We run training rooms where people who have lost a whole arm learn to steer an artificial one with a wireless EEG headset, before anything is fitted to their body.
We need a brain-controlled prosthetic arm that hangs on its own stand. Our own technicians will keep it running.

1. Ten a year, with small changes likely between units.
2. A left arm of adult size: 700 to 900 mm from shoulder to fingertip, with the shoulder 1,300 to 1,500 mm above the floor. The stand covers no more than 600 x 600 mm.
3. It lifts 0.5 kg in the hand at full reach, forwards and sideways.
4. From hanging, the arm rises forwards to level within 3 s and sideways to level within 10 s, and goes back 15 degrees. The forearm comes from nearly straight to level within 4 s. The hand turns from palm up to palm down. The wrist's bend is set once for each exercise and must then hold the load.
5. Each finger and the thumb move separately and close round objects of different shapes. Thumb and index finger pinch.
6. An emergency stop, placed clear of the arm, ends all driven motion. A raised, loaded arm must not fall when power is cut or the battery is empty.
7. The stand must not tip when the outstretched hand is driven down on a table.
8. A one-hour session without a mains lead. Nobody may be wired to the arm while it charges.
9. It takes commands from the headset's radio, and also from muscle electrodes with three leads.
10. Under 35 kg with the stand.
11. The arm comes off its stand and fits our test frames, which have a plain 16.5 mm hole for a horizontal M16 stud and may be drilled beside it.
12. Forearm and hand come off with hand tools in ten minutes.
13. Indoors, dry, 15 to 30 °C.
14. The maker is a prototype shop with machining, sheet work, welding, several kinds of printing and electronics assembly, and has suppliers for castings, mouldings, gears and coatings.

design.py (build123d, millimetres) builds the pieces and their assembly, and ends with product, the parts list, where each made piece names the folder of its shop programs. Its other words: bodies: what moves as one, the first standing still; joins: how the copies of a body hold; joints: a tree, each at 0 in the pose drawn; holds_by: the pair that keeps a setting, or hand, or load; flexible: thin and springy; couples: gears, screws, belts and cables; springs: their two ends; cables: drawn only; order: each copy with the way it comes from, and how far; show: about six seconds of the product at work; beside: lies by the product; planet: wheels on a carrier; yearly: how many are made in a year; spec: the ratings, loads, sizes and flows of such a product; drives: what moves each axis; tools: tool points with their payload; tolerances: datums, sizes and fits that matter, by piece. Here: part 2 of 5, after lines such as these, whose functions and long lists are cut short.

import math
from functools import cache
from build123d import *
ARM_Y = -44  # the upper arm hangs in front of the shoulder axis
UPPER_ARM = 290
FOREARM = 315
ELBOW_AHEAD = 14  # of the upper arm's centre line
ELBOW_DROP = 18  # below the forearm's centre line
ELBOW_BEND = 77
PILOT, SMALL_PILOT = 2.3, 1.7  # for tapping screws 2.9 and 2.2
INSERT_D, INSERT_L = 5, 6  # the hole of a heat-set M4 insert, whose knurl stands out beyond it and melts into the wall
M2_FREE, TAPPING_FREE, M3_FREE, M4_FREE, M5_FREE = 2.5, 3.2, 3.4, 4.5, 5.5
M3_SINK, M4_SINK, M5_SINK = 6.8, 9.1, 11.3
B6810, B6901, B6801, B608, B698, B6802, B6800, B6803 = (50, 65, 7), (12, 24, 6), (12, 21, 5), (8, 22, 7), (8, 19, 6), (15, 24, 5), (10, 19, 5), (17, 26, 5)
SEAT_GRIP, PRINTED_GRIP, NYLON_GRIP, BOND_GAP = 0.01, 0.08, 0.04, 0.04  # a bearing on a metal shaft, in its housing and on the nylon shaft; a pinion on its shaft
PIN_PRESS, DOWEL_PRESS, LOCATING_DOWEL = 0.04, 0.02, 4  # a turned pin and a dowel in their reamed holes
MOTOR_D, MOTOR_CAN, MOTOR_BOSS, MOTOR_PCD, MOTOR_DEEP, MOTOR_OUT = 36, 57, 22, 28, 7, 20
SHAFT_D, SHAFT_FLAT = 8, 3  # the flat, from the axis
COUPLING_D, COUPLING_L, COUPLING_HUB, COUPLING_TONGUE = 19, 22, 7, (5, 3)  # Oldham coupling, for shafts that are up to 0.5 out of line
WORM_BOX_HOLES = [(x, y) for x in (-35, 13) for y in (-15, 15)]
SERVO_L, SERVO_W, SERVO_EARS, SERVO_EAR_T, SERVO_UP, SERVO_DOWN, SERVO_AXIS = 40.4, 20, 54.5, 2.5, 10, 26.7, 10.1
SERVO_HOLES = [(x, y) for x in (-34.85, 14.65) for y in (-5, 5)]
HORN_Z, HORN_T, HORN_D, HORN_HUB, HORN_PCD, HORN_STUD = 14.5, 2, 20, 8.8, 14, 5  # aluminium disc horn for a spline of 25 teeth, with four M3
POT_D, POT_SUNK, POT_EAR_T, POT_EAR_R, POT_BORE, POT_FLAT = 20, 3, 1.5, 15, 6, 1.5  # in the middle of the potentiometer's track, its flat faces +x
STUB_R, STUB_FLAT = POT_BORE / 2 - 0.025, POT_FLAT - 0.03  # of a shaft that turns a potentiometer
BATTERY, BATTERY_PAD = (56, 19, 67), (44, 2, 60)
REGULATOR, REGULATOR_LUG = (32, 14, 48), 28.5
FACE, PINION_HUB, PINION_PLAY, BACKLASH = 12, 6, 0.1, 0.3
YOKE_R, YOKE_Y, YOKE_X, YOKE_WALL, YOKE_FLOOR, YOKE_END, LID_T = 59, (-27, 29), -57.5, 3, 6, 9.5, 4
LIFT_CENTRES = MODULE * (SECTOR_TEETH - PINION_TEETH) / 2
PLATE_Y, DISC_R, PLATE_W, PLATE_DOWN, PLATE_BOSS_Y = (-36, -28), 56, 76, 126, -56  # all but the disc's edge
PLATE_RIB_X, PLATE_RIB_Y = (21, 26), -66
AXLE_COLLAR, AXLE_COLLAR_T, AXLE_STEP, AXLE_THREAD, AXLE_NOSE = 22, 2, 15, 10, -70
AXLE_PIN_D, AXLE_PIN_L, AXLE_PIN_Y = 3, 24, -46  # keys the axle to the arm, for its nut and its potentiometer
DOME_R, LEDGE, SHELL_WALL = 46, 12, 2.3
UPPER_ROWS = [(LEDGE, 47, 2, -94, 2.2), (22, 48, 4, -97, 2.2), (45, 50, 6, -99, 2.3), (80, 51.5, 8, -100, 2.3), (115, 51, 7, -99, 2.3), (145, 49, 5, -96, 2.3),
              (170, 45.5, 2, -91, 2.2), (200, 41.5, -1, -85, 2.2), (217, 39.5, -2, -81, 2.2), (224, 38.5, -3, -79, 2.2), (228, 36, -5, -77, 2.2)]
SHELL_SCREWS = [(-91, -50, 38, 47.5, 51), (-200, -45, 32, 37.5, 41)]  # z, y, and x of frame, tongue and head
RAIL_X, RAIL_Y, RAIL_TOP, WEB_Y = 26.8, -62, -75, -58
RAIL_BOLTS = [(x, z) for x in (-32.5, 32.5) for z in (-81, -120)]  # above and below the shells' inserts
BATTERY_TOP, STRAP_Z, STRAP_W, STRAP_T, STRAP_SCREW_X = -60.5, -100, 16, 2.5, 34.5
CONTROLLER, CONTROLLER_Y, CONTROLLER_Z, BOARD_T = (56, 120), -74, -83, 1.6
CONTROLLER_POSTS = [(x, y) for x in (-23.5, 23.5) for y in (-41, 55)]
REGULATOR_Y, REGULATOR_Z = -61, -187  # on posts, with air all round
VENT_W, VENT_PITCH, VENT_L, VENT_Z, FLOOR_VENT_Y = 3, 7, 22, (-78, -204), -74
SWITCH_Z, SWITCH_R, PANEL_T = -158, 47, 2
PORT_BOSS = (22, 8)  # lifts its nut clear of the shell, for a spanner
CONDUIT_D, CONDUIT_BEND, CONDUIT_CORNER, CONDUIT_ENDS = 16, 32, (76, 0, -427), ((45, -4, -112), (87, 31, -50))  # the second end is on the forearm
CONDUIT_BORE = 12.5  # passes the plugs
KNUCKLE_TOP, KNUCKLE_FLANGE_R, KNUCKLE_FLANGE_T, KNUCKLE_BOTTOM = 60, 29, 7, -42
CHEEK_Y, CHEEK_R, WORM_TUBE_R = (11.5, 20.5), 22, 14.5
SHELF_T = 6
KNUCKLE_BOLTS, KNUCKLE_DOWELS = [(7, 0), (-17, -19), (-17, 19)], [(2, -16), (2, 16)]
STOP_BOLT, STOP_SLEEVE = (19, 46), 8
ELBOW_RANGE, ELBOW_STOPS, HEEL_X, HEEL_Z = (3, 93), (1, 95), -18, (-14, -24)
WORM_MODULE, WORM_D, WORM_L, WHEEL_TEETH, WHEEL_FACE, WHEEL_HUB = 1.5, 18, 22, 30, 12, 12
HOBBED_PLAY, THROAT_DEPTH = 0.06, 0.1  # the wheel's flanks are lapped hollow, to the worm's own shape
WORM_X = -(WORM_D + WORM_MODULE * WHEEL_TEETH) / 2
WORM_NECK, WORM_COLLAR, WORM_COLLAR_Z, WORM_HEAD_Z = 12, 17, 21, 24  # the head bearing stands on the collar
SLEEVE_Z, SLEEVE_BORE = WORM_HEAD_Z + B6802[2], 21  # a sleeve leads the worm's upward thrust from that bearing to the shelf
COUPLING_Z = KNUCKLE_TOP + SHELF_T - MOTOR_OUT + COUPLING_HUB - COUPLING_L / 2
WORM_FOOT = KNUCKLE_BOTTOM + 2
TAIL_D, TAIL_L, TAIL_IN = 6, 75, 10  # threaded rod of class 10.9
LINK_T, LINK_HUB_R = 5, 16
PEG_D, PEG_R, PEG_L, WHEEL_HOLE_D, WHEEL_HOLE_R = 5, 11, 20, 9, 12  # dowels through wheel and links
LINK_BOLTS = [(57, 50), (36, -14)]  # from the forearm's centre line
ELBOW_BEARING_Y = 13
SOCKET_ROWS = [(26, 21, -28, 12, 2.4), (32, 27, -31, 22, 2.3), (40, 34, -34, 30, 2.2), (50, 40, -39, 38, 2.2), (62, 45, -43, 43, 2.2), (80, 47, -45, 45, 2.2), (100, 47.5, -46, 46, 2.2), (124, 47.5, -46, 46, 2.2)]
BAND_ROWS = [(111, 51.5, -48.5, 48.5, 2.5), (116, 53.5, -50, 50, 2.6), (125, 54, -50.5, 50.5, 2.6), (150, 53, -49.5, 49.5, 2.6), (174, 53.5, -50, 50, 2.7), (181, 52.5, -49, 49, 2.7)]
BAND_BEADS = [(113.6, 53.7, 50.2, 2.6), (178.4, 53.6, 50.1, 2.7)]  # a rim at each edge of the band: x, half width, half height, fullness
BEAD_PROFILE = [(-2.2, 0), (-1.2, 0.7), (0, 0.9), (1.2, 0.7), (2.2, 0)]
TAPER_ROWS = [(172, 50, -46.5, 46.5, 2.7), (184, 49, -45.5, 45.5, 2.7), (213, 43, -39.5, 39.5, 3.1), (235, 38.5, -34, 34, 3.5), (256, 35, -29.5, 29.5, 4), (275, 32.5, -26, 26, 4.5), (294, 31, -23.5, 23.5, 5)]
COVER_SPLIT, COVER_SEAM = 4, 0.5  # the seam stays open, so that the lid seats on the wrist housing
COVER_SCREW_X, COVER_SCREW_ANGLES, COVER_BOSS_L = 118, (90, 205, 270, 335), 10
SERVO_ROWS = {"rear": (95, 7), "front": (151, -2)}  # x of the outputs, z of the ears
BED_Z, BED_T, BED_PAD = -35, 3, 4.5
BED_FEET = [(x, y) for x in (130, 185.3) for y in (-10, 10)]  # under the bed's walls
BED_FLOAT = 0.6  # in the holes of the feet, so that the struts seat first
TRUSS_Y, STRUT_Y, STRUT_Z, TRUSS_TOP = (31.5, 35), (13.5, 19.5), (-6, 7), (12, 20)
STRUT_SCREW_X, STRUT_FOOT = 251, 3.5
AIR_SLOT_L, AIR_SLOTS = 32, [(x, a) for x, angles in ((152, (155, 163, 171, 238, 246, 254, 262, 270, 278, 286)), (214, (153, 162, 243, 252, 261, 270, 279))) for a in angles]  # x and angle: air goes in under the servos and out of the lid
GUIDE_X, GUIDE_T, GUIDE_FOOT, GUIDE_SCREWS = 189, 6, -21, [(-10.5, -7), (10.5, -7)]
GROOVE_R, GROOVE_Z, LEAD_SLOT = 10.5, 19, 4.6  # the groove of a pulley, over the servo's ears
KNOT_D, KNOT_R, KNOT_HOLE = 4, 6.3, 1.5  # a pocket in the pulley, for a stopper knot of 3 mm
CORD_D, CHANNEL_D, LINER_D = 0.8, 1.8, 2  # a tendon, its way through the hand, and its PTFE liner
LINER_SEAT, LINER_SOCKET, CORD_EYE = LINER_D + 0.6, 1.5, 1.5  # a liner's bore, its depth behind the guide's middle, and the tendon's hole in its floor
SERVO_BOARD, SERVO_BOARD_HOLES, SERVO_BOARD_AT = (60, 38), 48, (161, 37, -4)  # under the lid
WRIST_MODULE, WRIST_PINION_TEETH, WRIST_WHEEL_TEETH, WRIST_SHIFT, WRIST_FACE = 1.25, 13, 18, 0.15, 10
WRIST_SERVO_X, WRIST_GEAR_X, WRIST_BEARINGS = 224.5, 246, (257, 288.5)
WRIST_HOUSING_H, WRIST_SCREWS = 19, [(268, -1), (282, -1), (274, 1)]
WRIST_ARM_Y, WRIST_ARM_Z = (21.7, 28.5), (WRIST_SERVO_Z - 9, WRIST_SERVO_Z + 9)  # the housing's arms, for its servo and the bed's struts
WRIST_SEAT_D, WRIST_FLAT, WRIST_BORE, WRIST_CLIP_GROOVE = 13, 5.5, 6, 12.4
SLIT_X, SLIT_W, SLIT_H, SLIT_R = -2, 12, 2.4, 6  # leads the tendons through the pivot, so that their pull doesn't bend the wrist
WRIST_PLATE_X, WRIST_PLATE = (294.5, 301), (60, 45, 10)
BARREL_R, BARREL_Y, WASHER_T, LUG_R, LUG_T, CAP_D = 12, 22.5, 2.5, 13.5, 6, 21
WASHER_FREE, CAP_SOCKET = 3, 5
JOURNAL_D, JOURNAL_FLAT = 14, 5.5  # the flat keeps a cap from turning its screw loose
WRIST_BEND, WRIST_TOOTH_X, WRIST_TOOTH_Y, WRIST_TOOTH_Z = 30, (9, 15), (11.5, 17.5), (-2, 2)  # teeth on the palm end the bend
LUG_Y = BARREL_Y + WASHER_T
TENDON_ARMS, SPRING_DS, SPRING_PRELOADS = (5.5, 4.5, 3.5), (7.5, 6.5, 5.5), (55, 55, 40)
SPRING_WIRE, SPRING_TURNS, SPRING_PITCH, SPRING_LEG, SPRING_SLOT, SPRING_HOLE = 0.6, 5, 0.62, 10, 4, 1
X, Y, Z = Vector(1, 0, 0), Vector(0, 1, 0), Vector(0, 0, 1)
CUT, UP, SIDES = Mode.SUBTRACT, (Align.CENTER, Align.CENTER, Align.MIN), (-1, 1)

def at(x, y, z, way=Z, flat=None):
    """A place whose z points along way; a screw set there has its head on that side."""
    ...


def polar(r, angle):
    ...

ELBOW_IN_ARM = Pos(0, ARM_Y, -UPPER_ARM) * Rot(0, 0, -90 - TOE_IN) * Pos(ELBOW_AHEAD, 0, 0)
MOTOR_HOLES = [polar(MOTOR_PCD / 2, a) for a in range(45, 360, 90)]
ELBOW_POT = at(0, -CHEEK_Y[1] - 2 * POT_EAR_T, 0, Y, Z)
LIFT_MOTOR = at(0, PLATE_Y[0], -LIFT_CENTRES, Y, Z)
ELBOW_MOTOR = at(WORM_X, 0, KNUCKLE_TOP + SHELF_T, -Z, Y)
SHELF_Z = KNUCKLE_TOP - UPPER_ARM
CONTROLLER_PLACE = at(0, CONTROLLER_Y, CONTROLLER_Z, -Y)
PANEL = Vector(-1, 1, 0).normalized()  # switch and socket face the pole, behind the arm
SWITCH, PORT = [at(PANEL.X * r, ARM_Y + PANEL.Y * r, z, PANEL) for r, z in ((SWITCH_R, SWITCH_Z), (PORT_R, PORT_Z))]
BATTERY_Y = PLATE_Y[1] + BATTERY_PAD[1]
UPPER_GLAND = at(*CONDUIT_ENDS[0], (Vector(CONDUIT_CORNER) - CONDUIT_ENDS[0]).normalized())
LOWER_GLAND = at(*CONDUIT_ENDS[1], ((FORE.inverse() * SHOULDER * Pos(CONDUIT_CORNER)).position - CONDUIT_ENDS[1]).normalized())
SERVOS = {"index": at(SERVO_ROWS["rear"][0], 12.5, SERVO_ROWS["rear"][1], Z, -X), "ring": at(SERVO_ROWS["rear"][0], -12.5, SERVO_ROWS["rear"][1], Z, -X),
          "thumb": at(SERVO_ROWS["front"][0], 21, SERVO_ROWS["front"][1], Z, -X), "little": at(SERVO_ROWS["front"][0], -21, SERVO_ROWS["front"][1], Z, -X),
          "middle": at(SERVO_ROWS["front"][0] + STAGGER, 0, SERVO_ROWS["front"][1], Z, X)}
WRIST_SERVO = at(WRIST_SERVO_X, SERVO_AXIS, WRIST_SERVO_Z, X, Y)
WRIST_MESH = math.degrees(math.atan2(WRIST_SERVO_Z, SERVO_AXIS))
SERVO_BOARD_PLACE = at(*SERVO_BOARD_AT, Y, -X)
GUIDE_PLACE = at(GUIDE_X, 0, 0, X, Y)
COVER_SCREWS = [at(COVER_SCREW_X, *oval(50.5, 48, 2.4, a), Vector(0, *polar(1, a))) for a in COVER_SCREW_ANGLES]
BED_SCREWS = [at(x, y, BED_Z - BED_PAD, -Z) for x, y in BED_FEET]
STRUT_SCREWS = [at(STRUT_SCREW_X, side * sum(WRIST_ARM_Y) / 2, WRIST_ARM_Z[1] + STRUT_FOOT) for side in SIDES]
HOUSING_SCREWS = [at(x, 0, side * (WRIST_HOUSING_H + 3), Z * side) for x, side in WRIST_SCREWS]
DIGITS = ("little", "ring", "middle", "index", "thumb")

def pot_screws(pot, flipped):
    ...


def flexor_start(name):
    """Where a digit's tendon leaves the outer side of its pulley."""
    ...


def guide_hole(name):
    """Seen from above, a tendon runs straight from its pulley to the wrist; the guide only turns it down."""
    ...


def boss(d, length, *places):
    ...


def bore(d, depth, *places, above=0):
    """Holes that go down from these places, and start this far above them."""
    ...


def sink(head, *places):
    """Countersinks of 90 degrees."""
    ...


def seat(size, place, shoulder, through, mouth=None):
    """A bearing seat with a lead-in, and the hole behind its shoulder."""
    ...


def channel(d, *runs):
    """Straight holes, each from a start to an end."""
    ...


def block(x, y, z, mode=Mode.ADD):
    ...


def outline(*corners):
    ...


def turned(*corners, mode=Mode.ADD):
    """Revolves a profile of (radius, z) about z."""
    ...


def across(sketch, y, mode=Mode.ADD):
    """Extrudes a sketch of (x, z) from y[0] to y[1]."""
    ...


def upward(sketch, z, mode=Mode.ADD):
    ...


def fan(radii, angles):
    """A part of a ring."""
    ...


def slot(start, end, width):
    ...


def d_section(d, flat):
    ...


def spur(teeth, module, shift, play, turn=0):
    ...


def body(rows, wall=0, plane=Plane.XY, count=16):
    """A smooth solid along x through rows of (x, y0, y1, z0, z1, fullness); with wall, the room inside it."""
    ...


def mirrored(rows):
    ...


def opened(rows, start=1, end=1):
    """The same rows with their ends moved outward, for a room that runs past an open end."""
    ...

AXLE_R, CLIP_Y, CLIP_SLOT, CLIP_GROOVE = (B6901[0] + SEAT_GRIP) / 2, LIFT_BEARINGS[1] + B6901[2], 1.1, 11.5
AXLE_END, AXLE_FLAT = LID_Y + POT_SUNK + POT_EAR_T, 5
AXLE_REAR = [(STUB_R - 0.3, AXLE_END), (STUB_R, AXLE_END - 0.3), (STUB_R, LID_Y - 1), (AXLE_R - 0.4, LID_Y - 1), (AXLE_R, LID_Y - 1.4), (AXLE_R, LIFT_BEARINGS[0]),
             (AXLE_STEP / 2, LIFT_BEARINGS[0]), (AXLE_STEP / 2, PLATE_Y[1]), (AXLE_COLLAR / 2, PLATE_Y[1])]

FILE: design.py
AXLE_FRONT = [(AXLE_THREAD / 2 - 1, AXLE_NOSE), (AXLE_THREAD / 2, AXLE_NOSE + 1), (AXLE_THREAD / 2, PLATE_BOSS_Y + 3), (AXLE_R - 0.5, PLATE_BOSS_Y + 3), (AXLE_R, PLATE_BOSS_Y + 3.5),
              (AXLE_R, PLATE_Y[1] - AXLE_COLLAR_T), (AXLE_COLLAR / 2, PLATE_Y[1] - AXLE_COLLAR_T)]
AXLE_PIN_HOLE = at(AXLE_R, 0, AXLE_PIN_Y, X)


def make_lift_axle():
    with BuildPart() as axle:
        turned((0, AXLE_END), *AXLE_REAR, *reversed(AXLE_FRONT), (0, AXLE_NOSE))
        turned((CLIP_GROOVE / 2, CLIP_Y), (AXLE_R + 1, CLIP_Y), (AXLE_R + 1, CLIP_Y + CLIP_SLOT), (CLIP_GROOVE / 2, CLIP_Y + CLIP_SLOT), mode=CUT)
        block((STUB_FLAT, POT_BORE), (-POT_BORE, POT_BORE), (AXLE_END - AXLE_FLAT, AXLE_END), CUT)
        bore(AXLE_PIN_D, 2 * AXLE_R, AXLE_PIN_HOLE)
    return axle.part


# Upper arm
PLATE_BORE, PLATE_AXLE, PLATE_BOSS_D = B6901[0] + 0.05, at(0, PLATE_Y[1], 0, Y), 26
PLATE_PIN = at(0, AXLE_PIN_Y, PLATE_BOSS_D / 2)
# The lift motor floats by 0.5 each way until its screws are tightened: the pinion, in its bearing, alone locates it
FLOAT_HOLE, FLOAT_RECESS, FLOAT_SUNK = 5, 10.5, 3
LIFT_MOTOR_SCREWS = [LIFT_MOTOR * Pos(x, y, PLATE_Y[1] - PLATE_Y[0] - FLOAT_SUNK) for x, y in WORM_BOX_HOLES]  # sunk clear of the battery


def make_shoulder_plate():
    (front, rear), (rib, rib_out), floor = PLATE_Y, PLATE_RIB_X, BATTERY_TOP - BATTERY[2] - 0.2
    web = outline((front, 6), (PLATE_BOSS_Y, 6), (PLATE_RIB_Y, -LEDGE - 6), (PLATE_RIB_Y, -PLATE_DOWN + 30), (front - 14, -PLATE_DOWN), (front, -PLATE_DOWN))
    with BuildPart() as plate:
        with BuildSketch() as flat:
            Circle(DISC_R)
            with Locations((0, -PLATE_DOWN / 2)):
                RectangleRounded(PLATE_W, PLATE_DOWN, 2)
        across(flat.sketch, PLATE_Y)
        chamfer(plate.faces().sort_by(Axis.Y)[0].edges().filter_by(lambda edge: edge.length > DISC_R * 3), 1.5)
        for start in range(-15, 180, 53):
            across(fan((rib_out + 2, DISC_R - 4), (start + 2, start + 49)), (front + 3, rear), CUT)
        boss(PLATE_BOSS_D, front - PLATE_BOSS_Y, at(0, front, 0, -Y))
        block((-rib, rib), (PLATE_BOSS_Y, front), (-PLATE_BOSS_D / 2 - 1, 6))
        for side in SIDES:
            extrude(Plane.YZ.offset(side * rib) * web, rib_out - rib, dir=X * side)
        block((-12, rib_out), (rear - 6, rear), (floor, -PLATE_DOWN))
        block((-12, rib_out), (rear - 6, BATTERY_Y + BATTERY[1]), (floor - 2.5, floor))  # the battery's floor
        posts = [CONTROLLER_PLACE * Pos(x, y, 0) for x, y in CONTROLLER_POSTS]
        boss(6.2, front - CONTROLLER_Y, *[post * Pos(0, 0, CONTROLLER_Y - front) for post in posts])
        bore(PILOT, 10, *posts)
        bore(PLATE_BORE, rear - PLATE_BOSS_Y, PLATE_AXLE)
        bore(AXLE_COLLAR + 0.5, AXLE_COLLAR_T, PLATE_AXLE)
        bore(AXLE_PIN_D, PLATE_BOSS_D + 1, PLATE_PIN)
        seat(B6801, at(0, rear, -LIFT_CENTRES, Y), 18.5, rear - front)
        bore(FLOAT_HOLE, rear - front - FLOAT_SUNK, *LIFT_MOTOR_SCREWS)
        bore(FLOAT_RECESS, 0, *LIFT_MOTOR_SCREWS, above=FLOAT_SUNK)
        bore(M4_FREE, rear - front, *[at(x, rear, z, Y) for x, z in RAIL_BOLTS])
        bore(PILOT, rear - front, *[at(x, rear, STRAP_Z, Y) for x in (-STRAP_SCREW_X, STRAP_SCREW_X)])
    return plate.part


def make_battery_strap():
    half, top, y = BATTERY[0] / 2 + 0.1, BATTERY_Y + BATTERY[1], PLATE_Y[1]
    side = [(half - 3, top), (half, top - 3), (half, y), (PLATE_W / 2, y), (PLATE_W / 2, y + 3), (half + STRAP_T, y + 3), (half + STRAP_T, top - 0.5), (half - 0.5, top + STRAP_T)]
    with BuildPart() as strap:
        upward(outline(*side, *[(-x, y) for x, y in reversed(side)]), (STRAP_Z - STRAP_W / 2, STRAP_Z + STRAP_W / 2))
        bore(TAPPING_FREE, 3, *[at(x, y + 3, STRAP_Z, Y) for x in (-STRAP_SCREW_X, STRAP_SCREW_X)])
    return strap.part


SHELF_DOWELS = [at(x, y, KNUCKLE_TOP) for x, y in KNUCKLE_DOWELS]  # bring the motor's shaft within the coupling's reach of the worm


def lead_notch():
    """For the elbow potentiometer's lead, open to the edge."""
    return slot(ELBOW_LEAD, (ELBOW_LEAD[0] - 4, ELBOW_LEAD[1] - 9), 4)


def make_elbow_frame():
    top, wide, knee = SHELF_Z + SHELF_T, PLATE_W / 2, -PLATE_DOWN - 0.3
    edge = [(wide, knee), (wide, -134), (32, -170), (32, -206), (30, top + 8), (30, top)]
    rail = [(RAIL_X, RAIL_TOP), (wide, RAIL_TOP), *edge, (24.5, top), (24.5, -170), (RAIL_X, -140)]
    depth = outline((RAIL_Y, RAIL_TOP), (RAIL_Y, -170), (WEB_Y, -206), (WEB_Y, top), (PLATE_Y[0], top), (PLATE_Y[0], RAIL_TOP))
    motor = ELBOW_IN_ARM * ELBOW_MOTOR
    with BuildPart() as frame:
        for side in SIDES:
            across(outline(*[(side * x, z) for x, z in rail]), (RAIL_Y, PLATE_Y[0]))
        extrude(Plane.YZ * depth, wide, both=True, mode=Mode.INTERSECT)
        boss(2 * KNUCKLE_FLANGE_R, SHELF_T, at(0, ARM_Y, SHELF_Z))
        boss(MOTOR_D + 1, SHELF_T, motor)
        block((-30, 30), (WEB_Y, PLATE_Y[1]), (SHELF_Z, top))
        for side in SIDES:
            across(outline(*[(side * x, z) for x, z in (*edge, (RAIL_X, top), (RAIL_X, knee))]), PLATE_Y)  # below the plate, the rail is deeper
            for z, y, face, _, _ in SHELL_SCREWS:
                bore(INSERT_D, INSERT_L, at(side * face, y, z, X * side))
                bore(M4_FREE, 10, at(side * face, y, z, X * side))
        block((-RAIL_X, RAIL_X), (WEB_Y, WEB_Y + 3), (top, -152))
        across(slot((0, REGULATOR_Z - 7), (0, REGULATOR_Z + 7), 30), (WEB_Y, WEB_Y + 3), CUT)
        lugs = [at(0, REGULATOR_Y, REGULATOR_Z + z, -Y) for z in (-REGULATOR_LUG, REGULATOR_LUG)]
        boss(8, 9, *[lug * Rot(180, 0, 0) for lug in lugs])
        bore(PILOT, 9, *lugs)
        bore(M4_FREE, PLATE_Y[0] - RAIL_Y, *[at(x, PLATE_Y[0], z, Y) for x, z in RAIL_BOLTS])
        bore(MOTOR_BOSS + 0.1, 3, motor * Rot(180, 0, 0))
        bore(20, SHELF_T, motor * Rot(180, 0, 0))
        motor_screws = [motor * Pos(x, y, SHELF_T) for x, y in MOTOR_HOLES]
        bore(M3_FREE, SHELF_T, *motor_screws)
        sink(M3_SINK, *motor_screws)
        bore(M4_FREE, SHELF_T, *[ELBOW_IN_ARM * at(x, y, KNUCKLE_TOP + SHELF_T) for x, y in KNUCKLE_BOLTS])
        bore(LOCATING_DOWEL, 0, *[ELBOW_IN_ARM * place for place in SHELF_DOWELS], above=SHELF_T)
        extrude(ELBOW_IN_ARM * Pos(0, 0, KNUCKLE_TOP) * lead_notch(), SHELF_T, dir=Z, mode=CUT)
    return frame.part


DOWN_THE_ARM = Plane((0, 0, 0), x_dir=-Z, z_dir=-Y)
ELBOW_LEAD = (-24, -23.5)  # where the elbow potentiometer's lead enters the arm


@cache
def upper_arm(wall=0):
    rows = [(depth, -w, w, -rear, -front, n) for depth, w, rear, front, n in UPPER_ROWS]
    return body(opened(rows, -4, -SHELL_WALL) if wall else rows, wall, DOWN_THE_ARM, 24)


def shell_floor():
    """The opening in which the frame's shelf stands."""
    bore(2 * KNUCKLE_FLANGE_R + 0.6, SHELF_T + 1, at(0, ARM_Y, SHELF_Z + SHELF_T + 1))
    bore(MOTOR_D + 1.6, SHELF_T + 1, ELBOW_IN_ARM * at(WORM_X, 0, KNUCKLE_TOP + SHELF_T + 1))
    block((-30.3, 30.3), (WEB_Y - 0.3, PLATE_Y[1] + 0.3), (SHELF_Z, SHELF_Z + SHELF_T + 1), CUT)


def make_shoulder_dome():
    outer, inner, skirt = DOME_R, DOME_R - SHELL_WALL, DOME_R - 1.2
    with BuildPart() as dome:
        with BuildSketch(Plane.XZ):
            with BuildLine():
                CenterArc((0, 0), outer, 0, 90)
                Line((0, outer), (0, inner))
                CenterArc((0, 0), inner, 0, 90)
                Polyline((inner, 0), (inner - 0.5, -LEDGE), (inner - 0.5, -LEDGE - 4), (skirt, -LEDGE - 4), (skirt, -LEDGE), (outer, -LEDGE), (outer, 0))
            make_face()
        revolve(axis=Axis.Z)
        block((-60, 60), (PLATE_Y[0] - ARM_Y - 0.2, 60), (-30, 60), CUT)
    return dome.part


def make_front_shell():
    with BuildPart() as shell:
        add(upper_arm())
        add(upper_arm(SHELL_WALL), mode=CUT)
        for side in SIDES:
            for z, y, _, tongue, head in SHELL_SCREWS:
                block((side * (tongue - 1), side * (head - 1.2)), (y - 6, y + 6), (z - 6, z + 6))
                block((0, side * (tongue + 0.1)), (y - 7, 0), (z - 7, z + 7), CUT)
                bore(M4_FREE, 6, at(side * head, y, z, X * side), above=2)
            z, y, _, _, head = SHELL_SCREWS[0]
            bore(9.5, 0, at(side * head, y, z, X * side), above=2)
            z, y, _, _, head = SHELL_SCREWS[1]
            sink(M4_SINK, at(side * head, y, z, X * side))
            bore(9.6, 0, at(side * (head + 0.25), y, z, X * side), above=2)
        bore(2 * DOME_R - 2.1, 5, at(0, ARM_Y, -LEDGE), above=1)
        shell_floor()
        for side in SIDES:
            upward(slot((side * 21, WEB_Y - 5), (side * 7, FLOOR_VENT_Y), VENT_W), (SHELF_Z, SHELF_Z + SHELF_T), CUT)
        block((-60, 60), (PLATE_Y[0] - 0.2, 20), (0, -UPPER_ARM), CUT)
    return shell.part


def conduit_seat(gland, depth, above):
    """A socket for the conduit, with a rib that bites into it"""
    bore(CONDUIT_D + 0.3, 4, gland, above=above)
    bore(CONDUIT_D - 0.8, depth, gland)
    bore(CONDUIT_D + 0.3, depth - 5.5, gland * Pos(0, 0, -5.5))


LOOM_ENTRY = ((-25, -113), (-37, -127))  # y, z of a slot that is open to the shells' seam
GLAND_ENTRY = ((UPPER_GLAND * Pos(0, 0, -9)).position, Vector(31, -14, -90))  # from the conduit's seat into the shell


def make_rear_shell():
    with BuildPart() as shell:
        add(upper_arm())
        with Locations(UPPER_GLAND * Pos(0, 0, -17) * Rot(180, 0, 0)):
            Cone(11, 4, 16, align=UP)
        boss(*PORT_BOSS, PORT * Rot(180, 0, 0))
        add(upper_arm(SHELL_WALL), mode=CUT)
        boss(22, 17, UPPER_GLAND * Pos(0, 0, -17))  # a full wall round the conduit, inside the shell too
        bore(PORT_FLANGE + 2, PORT_BOSS[1], PORT * Pos(0, 0, -PANEL_T))
        extrude(PORT * d_section(PORT_THREAD + 0.2, PORT_FLAT + 0.1), -PANEL_T, dir=PANEL, mode=CUT)  # panel hole of a GX12 socket
        boss(SWITCH_BEZEL + 6, PANEL_T, SWITCH * Pos(0, 0, -PANEL_T))
        bore(SWITCH_BEZEL + 2, 0, SWITCH, above=5)
        bore(SWITCH_BEZEL + 2, 4, SWITCH * Pos(0, 0, -PANEL_T))
        bore(SWITCH_HOLE + 0.1, 3, SWITCH)
        block((-60, 60), (-110, PLATE_Y[0]), (0, -UPPER_ARM), CUT)
        for side in SIDES:
            for z, y, face, tongue, head in SHELL_SCREWS:
                block((side * (face + 0.1), side * tongue), (y - 5, PLATE_Y[1] - 1), (z - 5, z + 5))
                block((side * (tongue - 1), side * (head - 2)), (PLATE_Y[0], PLATE_Y[1] - 1), (z - 5, z + 5))
                bore(M4_FREE, tongue - face, at(side * tongue, y, z, X * side))
        bore(2 * YOKE_R + 3, 60, at(0, PLATE_Y[0] - 1, 0, -Y))
        block((-60, 0), (PLATE_Y[0] - 1, 20), (-YOKE_R - 1.5, 0), CUT)
        conduit_seat(UPPER_GLAND, 13, 20)
        channel(CONDUIT_BORE, GLAND_ENTRY)
        extrude(Plane.YZ.offset(PLATE_W / 2) * slot(*LOOM_ENTRY, 8), 16, dir=X, mode=CUT)
        with BuildSketch(Plane.XZ.offset(-12)):
            with Locations(*[(0, z) for z in VENT_Z]):
                with GridLocations(VENT_PITCH, 1, 5, 1):
                    SlotOverall(VENT_L, VENT_W, rotation=90)
        extrude(amount=24, mode=CUT)
        shell_floor()
    return shell.part


# Elbow: a worm behind the axis turns a wheel between two links
SLEEVE_ROOM = B6802[1] + 0.3


def make_knuckle():
    inner, outer = CHEEK_Y
    neck = KNUCKLE_TOP - KNUCKLE_FLANGE_T
    with BuildPart() as knuckle:
        with BuildSketch() as cheek:
            Circle(CHEEK_R)
            Polygon((WORM_X + 3, neck), (WORM_X + 3, -14), (-12, -18), (ELBOW_AHEAD, 0), (ELBOW_AHEAD, 34), (STOP_BOLT[0] + 2, STOP_BOLT[1] - 6), (ELBOW_AHEAD + 2, neck), align=None)
            with Locations(STOP_BOLT):
                Circle(6.5)
        across(cheek.sketch, (-outer, outer))
        chamfer(knuckle.faces().filter_by(Axis.Y).edges().filter_by(lambda edge: edge.center().X < WORM_X + 3.1), 5.5)
        across(outline((HEEL_X, -40), (40, -40), (40, neck), (6, neck), (6, 42), (HEEL_X, 30)), (-inner, inner), CUT)
        boss(2 * WORM_TUBE_R, KNUCKLE_TOP - KNUCKLE_BOTTOM, at(WORM_X, 0, KNUCKLE_BOTTOM))
        block((WORM_X + 3, HEEL_X), (-inner, inner), (HEEL_Z[1] - 2, HEEL_Z[0] + 4))  # meets the links' heels
        chamfer(knuckle.faces().sort_by(Axis.Z)[0].edges(), 2.5)
        boss(2 * KNUCKLE_FLANGE_R, KNUCKLE_FLANGE_T, at(-ELBOW_AHEAD, 0, neck))
        bore(WORM_MODULE * (WHEEL_TEETH + 2) + 2, WHEEL_FACE + 1, at(0, WHEEL_FACE / 2 + 0.5, 0, Y))
        for side in SIDES:
            seat((*B608[:2], outer - ELBOW_BEARING_Y), at(0, side * outer, 0, Y * side), 19, outer - ELBOW_BEARING_Y + 0.5)
            bore(WHEEL_HUB + 0.6, outer, at(0, side * outer, 0, Y * side))  # centres the spacer for the axle
        pot = pot_screws(ELBOW_POT, True)
        boss(6, POT_EAR_T, *[place * Pos(0, 0, -2 * POT_EAR_T) for place in pot])
        bore(SMALL_PILOT, 8, *pot)
        bore(M4_FREE, 2 * outer, at(STOP_BOLT[0], outer, STOP_BOLT[1], Y))
        bore(SLEEVE_ROOM, KNUCKLE_TOP - SLEEVE_Z - 0.5, at(WORM_X, 0, KNUCKLE_TOP))
        seat((*B6802[:2], B6802[2] + 0.5), at(WORM_X, 0, SLEEVE_Z + 0.5), 22, SLEEVE_Z - WORM_FOOT - B6800[2] - 0.5, mouth=SLEEVE_ROOM)
        seat((*B6800[:2], B6800[2] + 1), at(WORM_X, 0, WORM_FOOT + B6800[2] + 1), 16, 10)
        bolts = [at(x, y, KNUCKLE_TOP) for x, y in KNUCKLE_BOLTS]
        bore(INSERT_D, INSERT_L, *bolts)
        bore(M4_FREE, KNUCKLE_FLANGE_T + 1, *bolts)
        bore(LOCATING_DOWEL - DOWEL_PRESS, KNUCKLE_FLANGE_T, *SHELF_DOWELS)
        bore(LOCATING_DOWEL - 0.2, KNUCKLE_FLANGE_T + 1, *SHELF_DOWELS)
        upward(lead_notch(), (neck, KNUCKLE_TOP), CUT)
    return knuckle.part


WORM_LEAD, WORM_TIP_R, WORM_ROOT_R = math.pi * WORM_MODULE, WORM_D / 2 + WORM_MODULE, WORM_D / 2 - 1.25 * WORM_MODULE
WORM_GROOVE = WORM_LEAD / 2 - 2.5 * WORM_MODULE * math.tan(math.radians(20))  # width at the root
WORM_TOP = COUPLING_Z - COUPLING_L / 2 + COUPLING_HUB
WORM_JOURNALS = {"foot": (B6800[0] + SEAT_GRIP, WORM_FOOT, WORM_FOOT + B6800[2]), "head": (B6802[0] + SEAT_GRIP, SLEEVE_Z, WORM_HEAD_Z), "stub": (SHAFT_D - 0.01, WORM_TOP, SLEEVE_Z)}  # diameter, end, shoulder
TAIL_TAPPED, TAIL_DRILLED = TAIL_IN + 2, TAIL_IN + 5


def worm_journal(name, stock=0):
    """Its profile, from the chamfer at its end to its shoulder."""
    d, end, shoulder = WORM_JOURNALS[name]
    return [(d / 2 - 0.4, end), (d / 2 + stock, end + math.copysign(0.4 + stock, shoulder - end)), (d / 2 + stock, shoulder)]


WORM_FOOT_PROFILE = [(WORM_NECK / 2, WORM_FOOT + B6800[2]), (WORM_NECK / 2, -WORM_L / 2), (WORM_TIP_R, -WORM_L / 2)]


def make_worm():
    top = WORM_TIP_R + 0.5
    wide = WORM_GROOVE / 2 + (top - WORM_ROOT_R) * math.tan(math.radians(20))
    section = Plane.XZ * outline((WORM_ROOT_R, -WORM_GROOVE / 2), (top, -wide), (top, wide), (WORM_ROOT_R, WORM_GROOVE / 2))
    groove = Solid.sweep(section.face(), Wire([Edge.make_helix(WORM_LEAD, WORM_LEAD, WORM_D / 2)]), is_frenet=True)
    with BuildPart() as worm:
        turned((0, WORM_FOOT), *worm_journal("foot"), *WORM_FOOT_PROFILE, (WORM_TIP_R, WORM_L / 2), (WORM_NECK / 2, WORM_L / 2), (WORM_NECK / 2, WORM_COLLAR_Z), (WORM_COLLAR / 2, WORM_COLLAR_Z),
               (WORM_COLLAR / 2, WORM_HEAD_Z), *reversed(worm_journal("head")), *reversed(worm_journal("stub")), (0, WORM_TOP))
        for turn in range(-4, 3):
            add(Pos(0, 0, (turn + 0.5) * WORM_LEAD) * groove, mode=CUT)
        block((SHAFT_FLAT, SHAFT_D), (-SHAFT_D, SHAFT_D), (WORM_TOP - COUPLING_HUB, WORM_TOP), CUT)  # for the coupling's set screw
        bore(TAIL_D, TAIL_TAPPED, at(0, 0, WORM_FOOT, -Z))  # M6
        bore(TAIL_D - 1, TAIL_DRILLED, at(0, 0, WORM_FOOT, -Z))
    return worm.part


def make_bearing_sleeve():
    with BuildPart() as tube:
        Cylinder(B6802[1] / 2, KNUCKLE_TOP - SLEEVE_Z, align=UP)
        Hole(SLEEVE_BORE / 2)
    return tube.part


PEGS, WHEEL_HOLES = [[polar(r, a + turn) for a in (0, 120, 240)] for r, turn in ((PEG_R, 0), (WHEEL_HOLE_R, 60))]
WHEEL_PLACE, WHEEL_HALF = at(0, 0, 0, Y, X), WHEEL_FACE / 2 + LINK_T
AXLE_FIT, AXLE_KEY = B608[0] + 0.01, 3.3  # the flat, from the axis: it keys the axle to the wheel, for its nut and its potentiometer
WHEEL_KEY, WHEEL_HELIX = ELBOW_BEND - 180, math.degrees(math.atan(WORM_MODULE / WORM_D))


def throat_section(z):
    """What the worm rolls out between two teeth, this far from the wheel's middle."""
    pitch, rise, slant = WORM_MODULE * WHEEL_TEETH / 2, WORM_MODULE / 2, math.tan(math.radians(20))
    tip = math.sqrt(WORM_TIP_R**2 - z**2) - WORM_D / 2

    def touch(depth, side):
        """The radius and angle on the wheel at which the thread touches it, this far beyond the pitch line."""
        x = WORM_D / 2 + depth
        r = math.hypot(x, z)
        flank = side * (WORM_LEAD / 4 + HOBBED_PLAY / 2 + THROAT_DEPTH - (r - WORM_D / 2) * slant) + rise * math.atan2(z, x)
        aside = depth / (side * slant * x / r + rise * z / r**2)
        return math.hypot(pitch - depth, aside), math.degrees(math.atan2(aside, pitch - depth) + (flank - aside) / pitch)

    flanks = [[touch(tip + (WORM_ROOT_R - WORM_D / 2 - tip) * k / 5, side) for k in range(6)] for side in SIDES]
    left, right = [[polar(pitch - tip, flank[0][1]), *[polar(*p) for p in flank]] for flank in flanks]
    with BuildSketch(Plane.XY.offset(z)) as gap:
        with BuildLine():
            Polyline(left[1], left[0], right[0], right[1])
            Spline(*right[1:])
            Line(right[-1], left[-1])
            Spline(*reversed(left[1:]))
        make_face()
    return gap.sketch


def make_worm_wheel():
    """Runs in grease. Two teeth bear on the hardened worm, each along a line of 4.5 mm: 270 MPa with the payload, 380 at the drive's rating.
    The hob only cuts straight through, so the throat is lapped into the flanks and the rim stays a cylinder"""
    twist, first_gap = math.degrees(WHEEL_FACE * WORM_MODULE / WORM_D / (WORM_MODULE * WHEEL_TEETH / 2)), ELBOW_BEND - 90
    teeth = spur(WHEEL_TEETH, WORM_MODULE, 0, HOBBED_PLAY, first_gap + 180 / WHEEL_TEETH - twist / 2)
    with BuildPart() as throat:
        loft([throat_section(WHEEL_FACE * k / 6) for k in range(-2, 3)])
    with BuildPart() as wheel:
        add(Solid.extrude_linear_with_rotation((Pos(0, 0, -WHEEL_FACE / 2) * teeth).face(), (0, 0, 0), (0, 0, WHEEL_FACE), twist))
        with PolarLocations(0, WHEEL_TEETH, first_gap):
            add(throat.part, mode=CUT)
        Cylinder(WHEEL_HUB / 2, 2 * WHEEL_HALF)
        with Locations(*PEGS):
            Hole((PEG_D - DOWEL_PRESS) / 2)
        with Locations(*WHEEL_HOLES):
            Hole(WHEEL_HOLE_D / 2)
        upward(Rot(0, 0, WHEEL_KEY) * d_section(AXLE_FIT, AXLE_KEY + 0.02), (-WHEEL_HALF, WHEEL_HALF), CUT)
    return wheel.part


def on_link(bend, x, z):
    """The point of a link that lies at this point of the knuckle when the elbow is bent so far."""
    point = (Rot(0, bend - 90, 0) * Pos(x, 0, z)).position
    return point.X, point.Z


def link_outline():
    """With a heel that meets the knuckle when the arm is straight, and a shoulder that meets the stop sleeve when it is bent."""
    (upper_x, upper_z), (lower_x, lower_z) = [(x, z + ELBOW_DROP) for x, z in LINK_BOLTS]
    heel = [on_link(ELBOW_STOPS[0], HEEL_X, z) for z in HEEL_Z]
    out = Vector(STOP_BOLT).normalized()
    shoulder = [on_link(ELBOW_STOPS[1], *tuple(Vector(STOP_BOLT) + out.cross(Z) * STOP_SLEEVE / 2 + out * along)[:2]) for along in (5, -7)]
    with BuildSketch() as sketch:
        Circle(LINK_HUB_R)
        Polygon((0, -LINK_HUB_R), *heel, (lower_x + 2, lower_z - 6.7), (lower_x + 7, lower_z - 1.5), (upper_x + 5.8, upper_z - 1.5), (upper_x - 4.5, upper_z + 4), *shoulder, (12, 19), (0, LINK_HUB_R), align=None)
        with Locations((upper_x, upper_z)):
            Circle(6)
    return sketch.sketch


def make_elbow_link():
    with BuildPart() as link:
        across(link_outline(), (0, LINK_T))
        bore(WHEEL_HUB + 0.5, LINK_T, at(0, LINK_T, 0, Y))  # clears the hub; the dowels locate
        bore(PEG_D, LINK_T, *[at(x, LINK_T, z, Y) for x, z in PEGS])
        bore(M4_FREE, LINK_T, *[at(x, LINK_T, z + ELBOW_DROP, Y) for x, z in LINK_BOLTS])
    return link.part


ELBOW_AXLE_HALF, ELBOW_AXLE_HEAD, ELBOW_AXLE_THREAD = ELBOW_BEARING_Y + B608[2], (12, 1.5), 11
ELBOW_AXLE_STUB, ELBOW_AXLE_FLAT = CHEEK_Y[1] + 2 * POT_EAR_T + POT_SUNK, 4.8

ELBOW_AXLE_R = (B608[0] - 0.02) / 2  # slides through; its nut clamps inner rings, spacers and wheel, metal on metal
ELBOW_AXLE_SHANK = [(ELBOW_AXLE_R - 0.8, ELBOW_AXLE_HALF + ELBOW_AXLE_THREAD - 1), (ELBOW_AXLE_R, ELBOW_AXLE_HALF + ELBOW_AXLE_THREAD - 1.8), (ELBOW_AXLE_R, -ELBOW_AXLE_HALF), (ELBOW_AXLE_HEAD[0] / 2, -ELBOW_AXLE_HALF)]
ELBOW_AXLE_TAIL = [(STUB_R - 0.3, -ELBOW_AXLE_STUB), (STUB_R, 0.3 - ELBOW_AXLE_STUB), (STUB_R, -ELBOW_AXLE_HALF - ELBOW_AXLE_HEAD[1]), (ELBOW_AXLE_HEAD[0] / 2, -ELBOW_AXLE_HALF - ELBOW_AXLE_HEAD[1])]


def make_elbow_axle():
    with BuildPart() as axle:
        turned((0, ELBOW_AXLE_SHANK[0][1]), *ELBOW_AXLE_SHANK, *reversed(ELBOW_AXLE_TAIL), (0, -ELBOW_AXLE_STUB))
        block((STUB_FLAT, POT_BORE), (-POT_BORE, POT_BORE), (-ELBOW_AXLE_STUB, ELBOW_AXLE_FLAT - ELBOW_AXLE_STUB), CUT)
        block((AXLE_KEY, B608[0]), (-B608[0], B608[0]), (-WHEEL_HALF - 1, ELBOW_AXLE_SHANK[0][1]), CUT)
    return axle.part


# Forearm
LINK_BOLT_Y = (WHEEL_HALF, 16)  # where the heads of the upper and the lower bolt bear
LOWER_GLAND_ENTRY = ((LOWER_GLAND * Pos(0, 0, -8)).position, Vector(108, 26, -25))  # from the conduit's seat into the socket


def make_forearm_socket():
    rows, gland, half = mirrored(SOCKET_ROWS), LOWER_GLAND, SOCKET_ROWS[-1][1]
    with BuildPart() as room:
        add(body(opened(rows[2:], 0, 1), 3))
        across(outline((20, -27), (46, -27), (66, 34), (66, 60), (20, 60)), (-15, 15), CUT)
        bore(15, 2 * half, at(LINK_BOLTS[1][0], half, LINK_BOLTS[1][1], Y))  # the lower bolt's boss runs from wall to wall
        bore(9, COVER_BOSS_L, *COVER_SCREWS)
    with BuildPart() as socket:
        boss(22, 28, gland * Pos(0, 0, -28))
        split(bisect_by=Plane.YZ.offset(BAND_ROWS[0][0] - 0.3), keep=Keep.BOTTOM)
        add(body(rows))
        add(room.part, mode=CUT)
        for side in SIDES:
            across(outline((20, -19 - ELBOW_DROP), (24.5, -18 - ELBOW_DROP), (38.5, -3 - ELBOW_DROP), (43.4, 2.4 - ELBOW_DROP), (66.4, 59), (20, 59)), sorted((side * WHEEL_FACE / 2, side * (WHEEL_HALF + 0.1))), CUT)
        with BuildSketch() as pocket:
            with Locations(LINK_BOLTS[1]):
                RegularPolygon(3.65, 6, major_radius=False)  # holds the nut
        across(pocket.sketch, (-LINK_BOLT_Y[1] - 25, -LINK_BOLT_Y[1]), CUT)
        bore(8, 0, at(LINK_BOLTS[1][0], LINK_BOLT_Y[1], LINK_BOLTS[1][1], Y), above=25)
        x, z = LINK_BOLTS[0]
        with BuildSketch() as lug:
            Polygon((x - 14, z - 16), (x + 11, z - 9), (x + 5.5, z + 2.4), (x - 5, z + 3.3), align=None)
            with Locations((x, z)):
                Circle(6)
        across(lug.sketch, (-WHEEL_FACE / 2, WHEEL_FACE / 2))
        bore(M4_FREE, 60, *[at(x, 30, z, Y) for x, z in LINK_BOLTS])
        bore(PILOT, COVER_BOSS_L + 1, *COVER_SCREWS)
        conduit_seat(gland, 11, 1)
        channel(CONDUIT_BORE, LOWER_GLAND_ENTRY)
    return socket.part


@cache
def forearm_cover():
    band, taper = mirrored(BAND_ROWS), mirrored(TAPER_ROWS)
    end = SOCKET_ROWS[-1]
    with BuildPart() as pads:
        boss(11, 12, *[at(x, 0, side * WRIST_HOUSING_H, Z * side) for x, side in WRIST_SCREWS])
        boss(10, 12.5, *[at(x, y, BED_Z, -Z) for x, y in BED_FEET[2:]])
        add(body(taper, SHELL_WALL / 2), mode=Mode.INTERSECT)
        boss(10, 13.3, *[at(x, y, BED_Z, -Z) for x, y in BED_FEET[:2]])
    with BuildPart() as cover:
        add(body(band))
        add(body(taper))
        for x, w, h, n in BAND_BEADS:
            add(body(mirrored([(x + along, w + out, -h - out, h + out, n) for along, out in BEAD_PROFILE]), count=7))
        add(body(mirrored([(BAND_ROWS[0][0] - 1, *end[1:]), (end[0] + 0.3, *end[1:])]), -0.2, count=2), mode=CUT)
        add(body(opened(band[2:5], 1, 2), 3, count=6), mode=CUT)
        add(body(opened(taper), SHELL_WALL), mode=CUT)
        add(pads.part)
        for play, screws in ((0, COVER_SCREWS + HOUSING_SCREWS), (BED_FLOAT, BED_SCREWS)):
            bore(TAPPING_FREE + play, 5, *screws)
            bore(6.2 + play, 0, *screws, above=12)
        with BuildSketch(*[Plane(at(x, *polar(WRIST_HOUSING_H, a), Vector(0, *polar(1, a)))) for x, a in AIR_SLOTS]):
            SlotOverall(AIR_SLOT_L, VENT_W)
        extrude(amount=BAND_ROWS[0][1], mode=CUT)
    return cover.part


def make_forearm_shell():
    with BuildPart() as shell:
        add(forearm_cover())
        split(bisect_by=Plane.XY.offset(COVER_SPLIT), keep=Keep.BOTTOM)
    return shell.part


def make_forearm_lid():
    with BuildPart() as lid:
        add(forearm_cover())
        split(bisect_by=Plane.XY.offset(COVER_SPLIT + COVER_SEAM), keep=Keep.TOP)
    return lid.part


def ear_screws(servo):
    return [servo * Pos(x, y, SERVO_EAR_T) for x, y in SERVO_HOLES]


SERVO_BOARD_POSTS = [SERVO_BOARD_PLACE * Pos(x, 0, 0) for x in (-SERVO_BOARD_HOLES / 2, SERVO_BOARD_HOLES / 2)]


def make_servo_bed():
    (rear_x, rear_z), (front_x, front_z), floor = SERVO_ROWS["rear"], SERVO_ROWS["front"], BED_Z + BED_T
    near, far, step, butt = SERVO_AXIS + 0.4, SERVO_L - SERVO_AXIS + 0.4, 133.2, WRIST_BEARINGS[0]
    (inner, outer), (low, high), (under_pulley, crown), root, post = TRUSS_Y, STRUT_Z, TRUSS_TOP, rear_x + far, front_x + far
    with BuildSketch() as elevation:
        add(outline((root, -12), (front_x - near, -12), (post - 3, floor + 1), (GUIDE_X, floor + 1), (GUIDE_X + 14, low), (butt, low), (butt, high),
                    (GUIDE_X + 14, crown), (post, crown), (front_x + 10, under_pulley), (step, under_pulley), (root, rear_z)))
        add(outline((front_x - 3, low), (post, low), (post, -23)), mode=CUT)
    with BuildPart() as truss:
        upward(outline((root, inner), (GUIDE_X, inner), (GUIDE_X + GUIDE_T, inner - 3), (butt, STRUT_Y[0]), (butt, STRUT_Y[1]), (GUIDE_X, outer), (root, outer)), (floor, crown))
        across(elevation.sketch, (0, outer), Mode.INTERSECT)
        block((2 * STRUT_SCREW_X - butt, butt), (STRUT_Y[1] - 1, WRIST_ARM_Y[1]), (WRIST_ARM_Z[1], WRIST_ARM_Z[1] + STRUT_FOOT))
    with BuildPart() as bed:
        block((rear_x - near - 8, step), (-23, 23), (BED_Z, floor))
        block((step, GUIDE_X), (-inner, inner), (BED_Z, floor))
        block((rear_x - near - 8, rear_x - near), (-23, 23), (floor, rear_z))
        block((root, step), (-23, 23), (floor, rear_z))
        block((root, step), (-inner, inner), (-12, rear_z))
        block((step, front_x - near), (-inner, inner), (floor, front_z))
        block((post, GUIDE_X), (-inner, inner), (floor, front_z))
        block((rear_x - near, GUIDE_X), (-1.5, 1.5), (floor, floor + 2.5))
        block((rear_x - near, root), (-1.5, 1.5), (floor, rear_z))
        add([truss.part, truss.part.mirror(Plane.XZ)])
        boss(7, SERVO_BOARD_AT[1] - outer, *[place * Rot(180, 0, 0) for place in SERVO_BOARD_POSTS])
        bore(SMALL_PILOT, 6, *SERVO_BOARD_POSTS)
        for servo in SERVOS.values():
            bore(PILOT, SERVO_EAR_T + 9, *ear_screws(servo))
            with Locations(servo * Pos(SERVO_AXIS + 4.2, 0, -SERVO_DOWN)):
                Box(8.6, LEAD_SLOT, SERVO_DOWN, align=UP, mode=CUT)  # the lead slides down it
            bore(14, BED_T, at(*tuple((servo * Pos(SERVO_AXIS - SERVO_L / 2, 0, 0)).position)[:2], floor), above=3)  # lets air to the servo
        block((step + 1.5, front_x - near), (-32, 32), (floor + 3, floor + 12), CUT)
        bore(PILOT, BED_PAD + 10, *BED_SCREWS)
        bore(TAPPING_FREE + BED_FLOAT, STRUT_FOOT, *STRUT_SCREWS)
        bore(PILOT, GUIDE_X - front_x - far, *[at(GUIDE_X, y, z, X) for y, z in GUIDE_SCREWS])
    return bed.part


def trumpet(neck, radius, mouth):
    """Half of a hole that widens in an arc, from its neck at z = 0 to its mouth."""
    with BuildSketch(Plane.XZ) as sketch:
        with BuildLine():
            lip = (neck / 2 + radius - math.sqrt(radius**2 - mouth**2), mouth)
            TangentArc((neck / 2, 0), lip, tangent=(0, 1))
            Polyline(lip, (0, mouth), (0, 0), (neck / 2, 0))
        make_face()
    return Solid.revolve(sketch.sketch.face(), 360, Axis.Z)


def make_tendon_guide():
    """Its foot lies against the bed's front wall, far below the screws. Each liner ends in a socket that points at its pulley, whose floor holds it against the tendon's drag."""
    side = [(16, GUIDE_FOOT), (24, 10), (24, 20), (13, 32)]
    flare = trumpet(LINER_D + 0.5, 4, GUIDE_T / 2)
    necks = [Vector(*guide_hole(name), GUIDE_T / 2) for name in DIGITS]
    pulleys = [(GUIDE_PLACE.inverse() * Pos(flexor_start(name))).position for name in DIGITS]
    sockets = [at(*neck, (pulley - neck).normalized()) for neck, pulley in zip(necks, pulleys)]
    with BuildPart() as guide:
        upward(outline(*side, *[(-y, z) for y, z in reversed(side)]), (0, GUIDE_T))
        add([Pos(neck) * flare for neck in necks], mode=CUT)
        bore(LINER_SEAT, GUIDE_T, *sockets, above=LINER_SOCKET)
        bore(CORD_EYE, 0, *sockets, above=GUIDE_T)
        with Locations(*GUIDE_SCREWS):
            Hole(TAPPING_FREE / 2)
    return guide.part


HORN_SCREW_Z, HORN_HOLES = 19.5, [polar(HORN_PCD / 2, a) for a in (0, 180, 90, 270)]
HORN_STUDS = [at(x, y, HORN_Z + HORN_STUD) for x, y in HORN_HOLES[:2]]


def horn_socket():
    """Centres a pulley or pinion on the servo's disc horn, where two studs drive it."""
    bore(HORN_D + 0.3, HORN_T + 1, at(0, 0, HORN_Z + HORN_T))
    bore(TAPPING_FREE, HORN_STUD, *HORN_STUDS, above=0.2)
    bore(TAPPING_FREE, 4, at(0, 0, HORN_SCREW_Z))
    bore(6, 0, at(0, 0, HORN_SCREW_Z), above=12)


def make_pulley():
    rim, top = GROOVE_R + 1.5, GROOVE_Z + 3
    with BuildPart() as pulley:
        turned((0, HORN_Z + 0.5), (rim, HORN_Z + 0.5), (rim, GROOVE_Z - 1.5), (GROOVE_R, GROOVE_Z - 0.5), (GROOVE_R, GROOVE_Z + 0.5), (rim, GROOVE_Z + 1.5), (rim, top), (0, top))
        horn_socket()
        bore(KNOT_D, top - GROOVE_Z + KNOT_HOLE, at(0, KNOT_R, top))
        bore(KNOT_HOLE, GROOVE_R - KNOT_R, at(0, GROOVE_R, GROOVE_Z, Y), above=0.5)
    return pulley.part


# Wrist
WRIST_SERVO_SCREWS = [WRIST_SERVO * at(x, y, 0, -Z) for x, y in SERVO_HOLES]


def make_wrist_housing():
    rear, front, h = WRIST_BEARINGS[0], WRIST_BEARINGS[1] + B6803[2], WRIST_HOUSING_H
    ears = WRIST_SERVO_X + SERVO_EAR_T
    with BuildPart() as housing:
        block((rear, front), (-16.5, 16.5), (-h, h))
        chamfer(housing.edges().filter_by(Axis.X), 9)
        block((front - 3, front), (-32, 32), (-25, 25))
        block((rear, rear + 5), (-WRIST_ARM_Y[1], WRIST_ARM_Y[1]), (-23.5, WRIST_ARM_Z[1]))
        for side in SIDES:
            block((ears, rear), [side * y for y in WRIST_ARM_Y], WRIST_ARM_Z)
            buttress = [(rear, STRUT_Y[0]), (rear, WRIST_ARM_Y[0]), (rear + 5, WRIST_ARM_Y[0]), (rear + 25, STRUT_Y[0])]
            upward(outline(*[(x, side * y) for x, y in buttress]), (WRIST_ARM_Z[1], STRUT_Z[1] + 1))  # takes the strut's thrust
        add(body(mirrored(TAPER_ROWS), SHELL_WALL + 0.3), mode=Mode.INTERSECT)
        seat(B6803, at(rear, 0, 0, -X), 22, front - rear)
        seat(B6803, at(front, 0, 0, X), 22, 10)
        bore(PILOT, SERVO_EAR_T + 9, *WRIST_SERVO_SCREWS)
        bore(PILOT, h, *HOUSING_SCREWS)  # through to the shaft's room
        bore(PILOT, 10.5, *STRUT_SCREWS)
    return housing.part


WRIST_TEETH_Z = WRIST_GEAR_X - WRIST_SERVO_X


def make_wrist_pinion():
    flange = WRIST_TEETH_Z - 1.3
    with BuildPart() as pinion:
        boss(HORN_D + 2.4, flange - (HORN_Z + 0.5), at(0, 0, HORN_Z + 0.5))
        boss(13, WRIST_TEETH_Z - HORN_Z - 0.5, at(0, 0, HORN_Z + 0.5))  # a neck, past the wheel's circlip
        upward(spur(WRIST_PINION_TEETH, WRIST_MODULE, WRIST_SHIFT, BACKLASH / 2, WRIST_MESH + 180), (WRIST_TEETH_Z, WRIST_TEETH_Z + WRIST_FACE))
        horn_socket()
        bore(TAPPING_FREE, 0, *HORN_STUDS, above=WRIST_TEETH_Z - HORN_Z - HORN_STUD)  # the studs' holes run through the flange
    return pinion.part


WRIST_WHEEL_BORE = (WRIST_SEAT_D + 0.06, WRIST_FLAT + 0.04)


def make_wrist_wheel():
    with BuildPart() as wheel:
        upward(spur(WRIST_WHEEL_TEETH, WRIST_MODULE, -WRIST_SHIFT, BACKLASH / 2, WRIST_MESH + 180 / WRIST_WHEEL_TEETH), (0, WRIST_FACE))
        boss(19.5, WRIST_BEARINGS[0] - WRIST_GEAR_X, at(0, 0, 0))
        upward(d_section(*WRIST_WHEEL_BORE), (0, WRIST_FACE + 2), CUT)
    return wheel.part


WRIST_JOURNAL_D, WRIST_SHAFT_X, WRIST_STUB_END = B6803[0] + NYLON_GRIP, (WRIST_GEAR_X - 2.7, WRIST_BEARINGS[1] + B6803[2]), WRIST_BEARINGS[0] + 0.2
MOUTH_R, MOUTH_L = 8, 4  # of the shaft's bore, where the tendons enter


def slit():
    """The tendons' way between two round lips, seen along the wrist's pivot."""
    lip, wide = SLIT_H / 2 + SLIT_R, WRIST_BEND + 10
    x, z = polar(SLIT_R, wide - 90)
    edge = [(WRIST_PLATE_X[1] - FOREARM - 3, WRIST_BORE / 2 + 0.1), (SLIT_X, WRIST_BORE / 2 + 0.1), (SLIT_X + x, lip + z), tuple(Vector(SLIT_X + x, lip + z) + Vector(polar(BARREL_R + 3, wide)))[:2]]
    with BuildSketch() as sketch:
        add(outline(*edge, *[(x, -z) for x, z in reversed(edge)]))
        with Locations((SLIT_X, lip), (SLIT_X, -lip)):
            Circle(SLIT_R, mode=CUT)
    return sketch.sketch


def make_wrist_block():
    """Along z: hollow shaft, plate and the barrel of the wrist pivot."""
    (rear, front), (w, h, corner), shaft, stub = WRIST_PLATE_X, WRIST_PLATE, WRIST_JOURNAL_D / 2, WRIST_SEAT_D / 2
    (end, land), clip = WRIST_SHAFT_X, WRIST_GEAR_X - CLIP_SLOT
    flank = [(Rot(0, 0, WRIST_BEND + 0.5) * Pos(x, WRIST_TOOTH_Z[1])).position for x in (WRIST_TOOTH_X[0] - 0.4, WRIST_TOOTH_X[1] + 2)]
    groove = outline(*[(p.X, p.Y) for p in flank], *[(p.X, -p.Y) for p in reversed(flank)])
    with BuildPart() as wrist:
        for inset, z in ((0, (rear, rear + 3.5)), (1.2, (rear + 3.5, front))):
            with BuildSketch(Plane.XY.offset(z[0])):
                RectangleRounded(w - 2 * inset, h - 2 * inset, corner - inset)
            extrude(amount=z[1] - z[0])
        fillet(wrist.faces().sort_by(Axis.Z)[-1].edges(), 1)
        boss(2 * BARREL_R, 2 * BARREL_Y, at(-BARREL_Y, 0, FOREARM, X))
        block((-BARREL_Y, BARREL_Y), (-BARREL_R + 1, BARREL_R - 1), (front, FOREARM))
        block((2, 18), (BARREL_R - 2, BARREL_R + 3), (front, front + 7))
        for x in (-11, -7, -3):
            block((x - 0.6, x + 0.6), (BARREL_R - 2, BARREL_R + 1), (front + 2, FOREARM + 3), CUT)
        turned((0, end), (stub - 0.4, end), (stub, end + 0.4), (stub, clip), (WRIST_CLIP_GROOVE / 2, clip), (WRIST_CLIP_GROOVE / 2, WRIST_GEAR_X), (stub, WRIST_GEAR_X), (stub, WRIST_STUB_END),
               (shaft - 0.5, WRIST_STUB_END), (shaft, WRIST_STUB_END + 0.5), (shaft, land), (9.7, land), (9.7, rear), (0, rear))
        block((WRIST_FLAT, shaft), (-shaft, shaft), (end, WRIST_STUB_END), CUT)
        bore(WRIST_BORE, front - end, at(0, 0, front))
        channel(3, ((15 - w / 2, h / 2 + 2.5, rear + 2.7), (-w / 2 - 3, h / 2 - 15.5, rear + 2.7)))  # an eye across the plate's corner, for the cord that catches a dropped load
        add(at(0, 0, end + MOUTH_L, -Z) * trumpet(WRIST_BORE, MOUTH_R, MOUTH_L), mode=CUT)
        extrude(Plane((-SLIT_W / 2, 0, FOREARM), x_dir=Z, z_dir=X) * slit(), SLIT_W, dir=X, mode=CUT)
        for side in SIDES:
            cheek = at(side * BARREL_Y, 0, FOREARM, X * side, Z)
            extrude(cheek * d_section(JOURNAL_D + 0.3, JOURNAL_FLAT + 0.15), CAP_SOCKET, dir=-X * side, mode=CUT)
            bore(INSERT_D, CAP_SOCKET + INSERT_L, cheek)
            bore(M4_FREE, 12.5, cheek)
            extrude(Plane((side * (WRIST_TOOTH_Y[0] - 0.4), 0, FOREARM), x_dir=Z, z_dir=X) * groove, WRIST_TOOTH_Y[1] - WRIST_TOOTH_Y[0] + 0.8, dir=X * side, mode=CUT)
    return wrist.part


CAP_Y = LUG_Y + LUG_T - 1.5
CAP_L = CAP_Y - BARREL_Y + CAP_SOCKET  # seats in its socket, so that its screw can be tight


def make_wrist_cap():
    with BuildPart() as cap:
        turned((M4_FREE / 2, -CAP_L), (JOURNAL_D / 2 - 0.5, -CAP_L), (JOURNAL_D / 2, 0.5 - CAP_L), (JOURNAL_D / 2, 0), (CAP_D / 2, 0), (CAP_D / 2, 2), (CAP_D / 2 - 1, 2.8), (4.1, 2.8), (4.1, 0.5), (M4_FREE / 2, 0.5))
        block((JOURNAL_FLAT, JOURNAL_D), (-JOURNAL_D, JOURNAL_D), (-CAP_L, LUG_Y - 1 - CAP_Y), CUT)
    return cap.part


# Hand: each segment has a fork at its root and a tongue at its end
SPRING_Y = SPRING_TURNS * SPRING_PITCH / 2


def leg_hole(grade, side):
    """For a leg of a return spring: side is -1 behind the hinge and 1 ahead of it."""
    return at(0, side * SPRING_Y, -SPRING_DS[grade] / 2, X * -side)
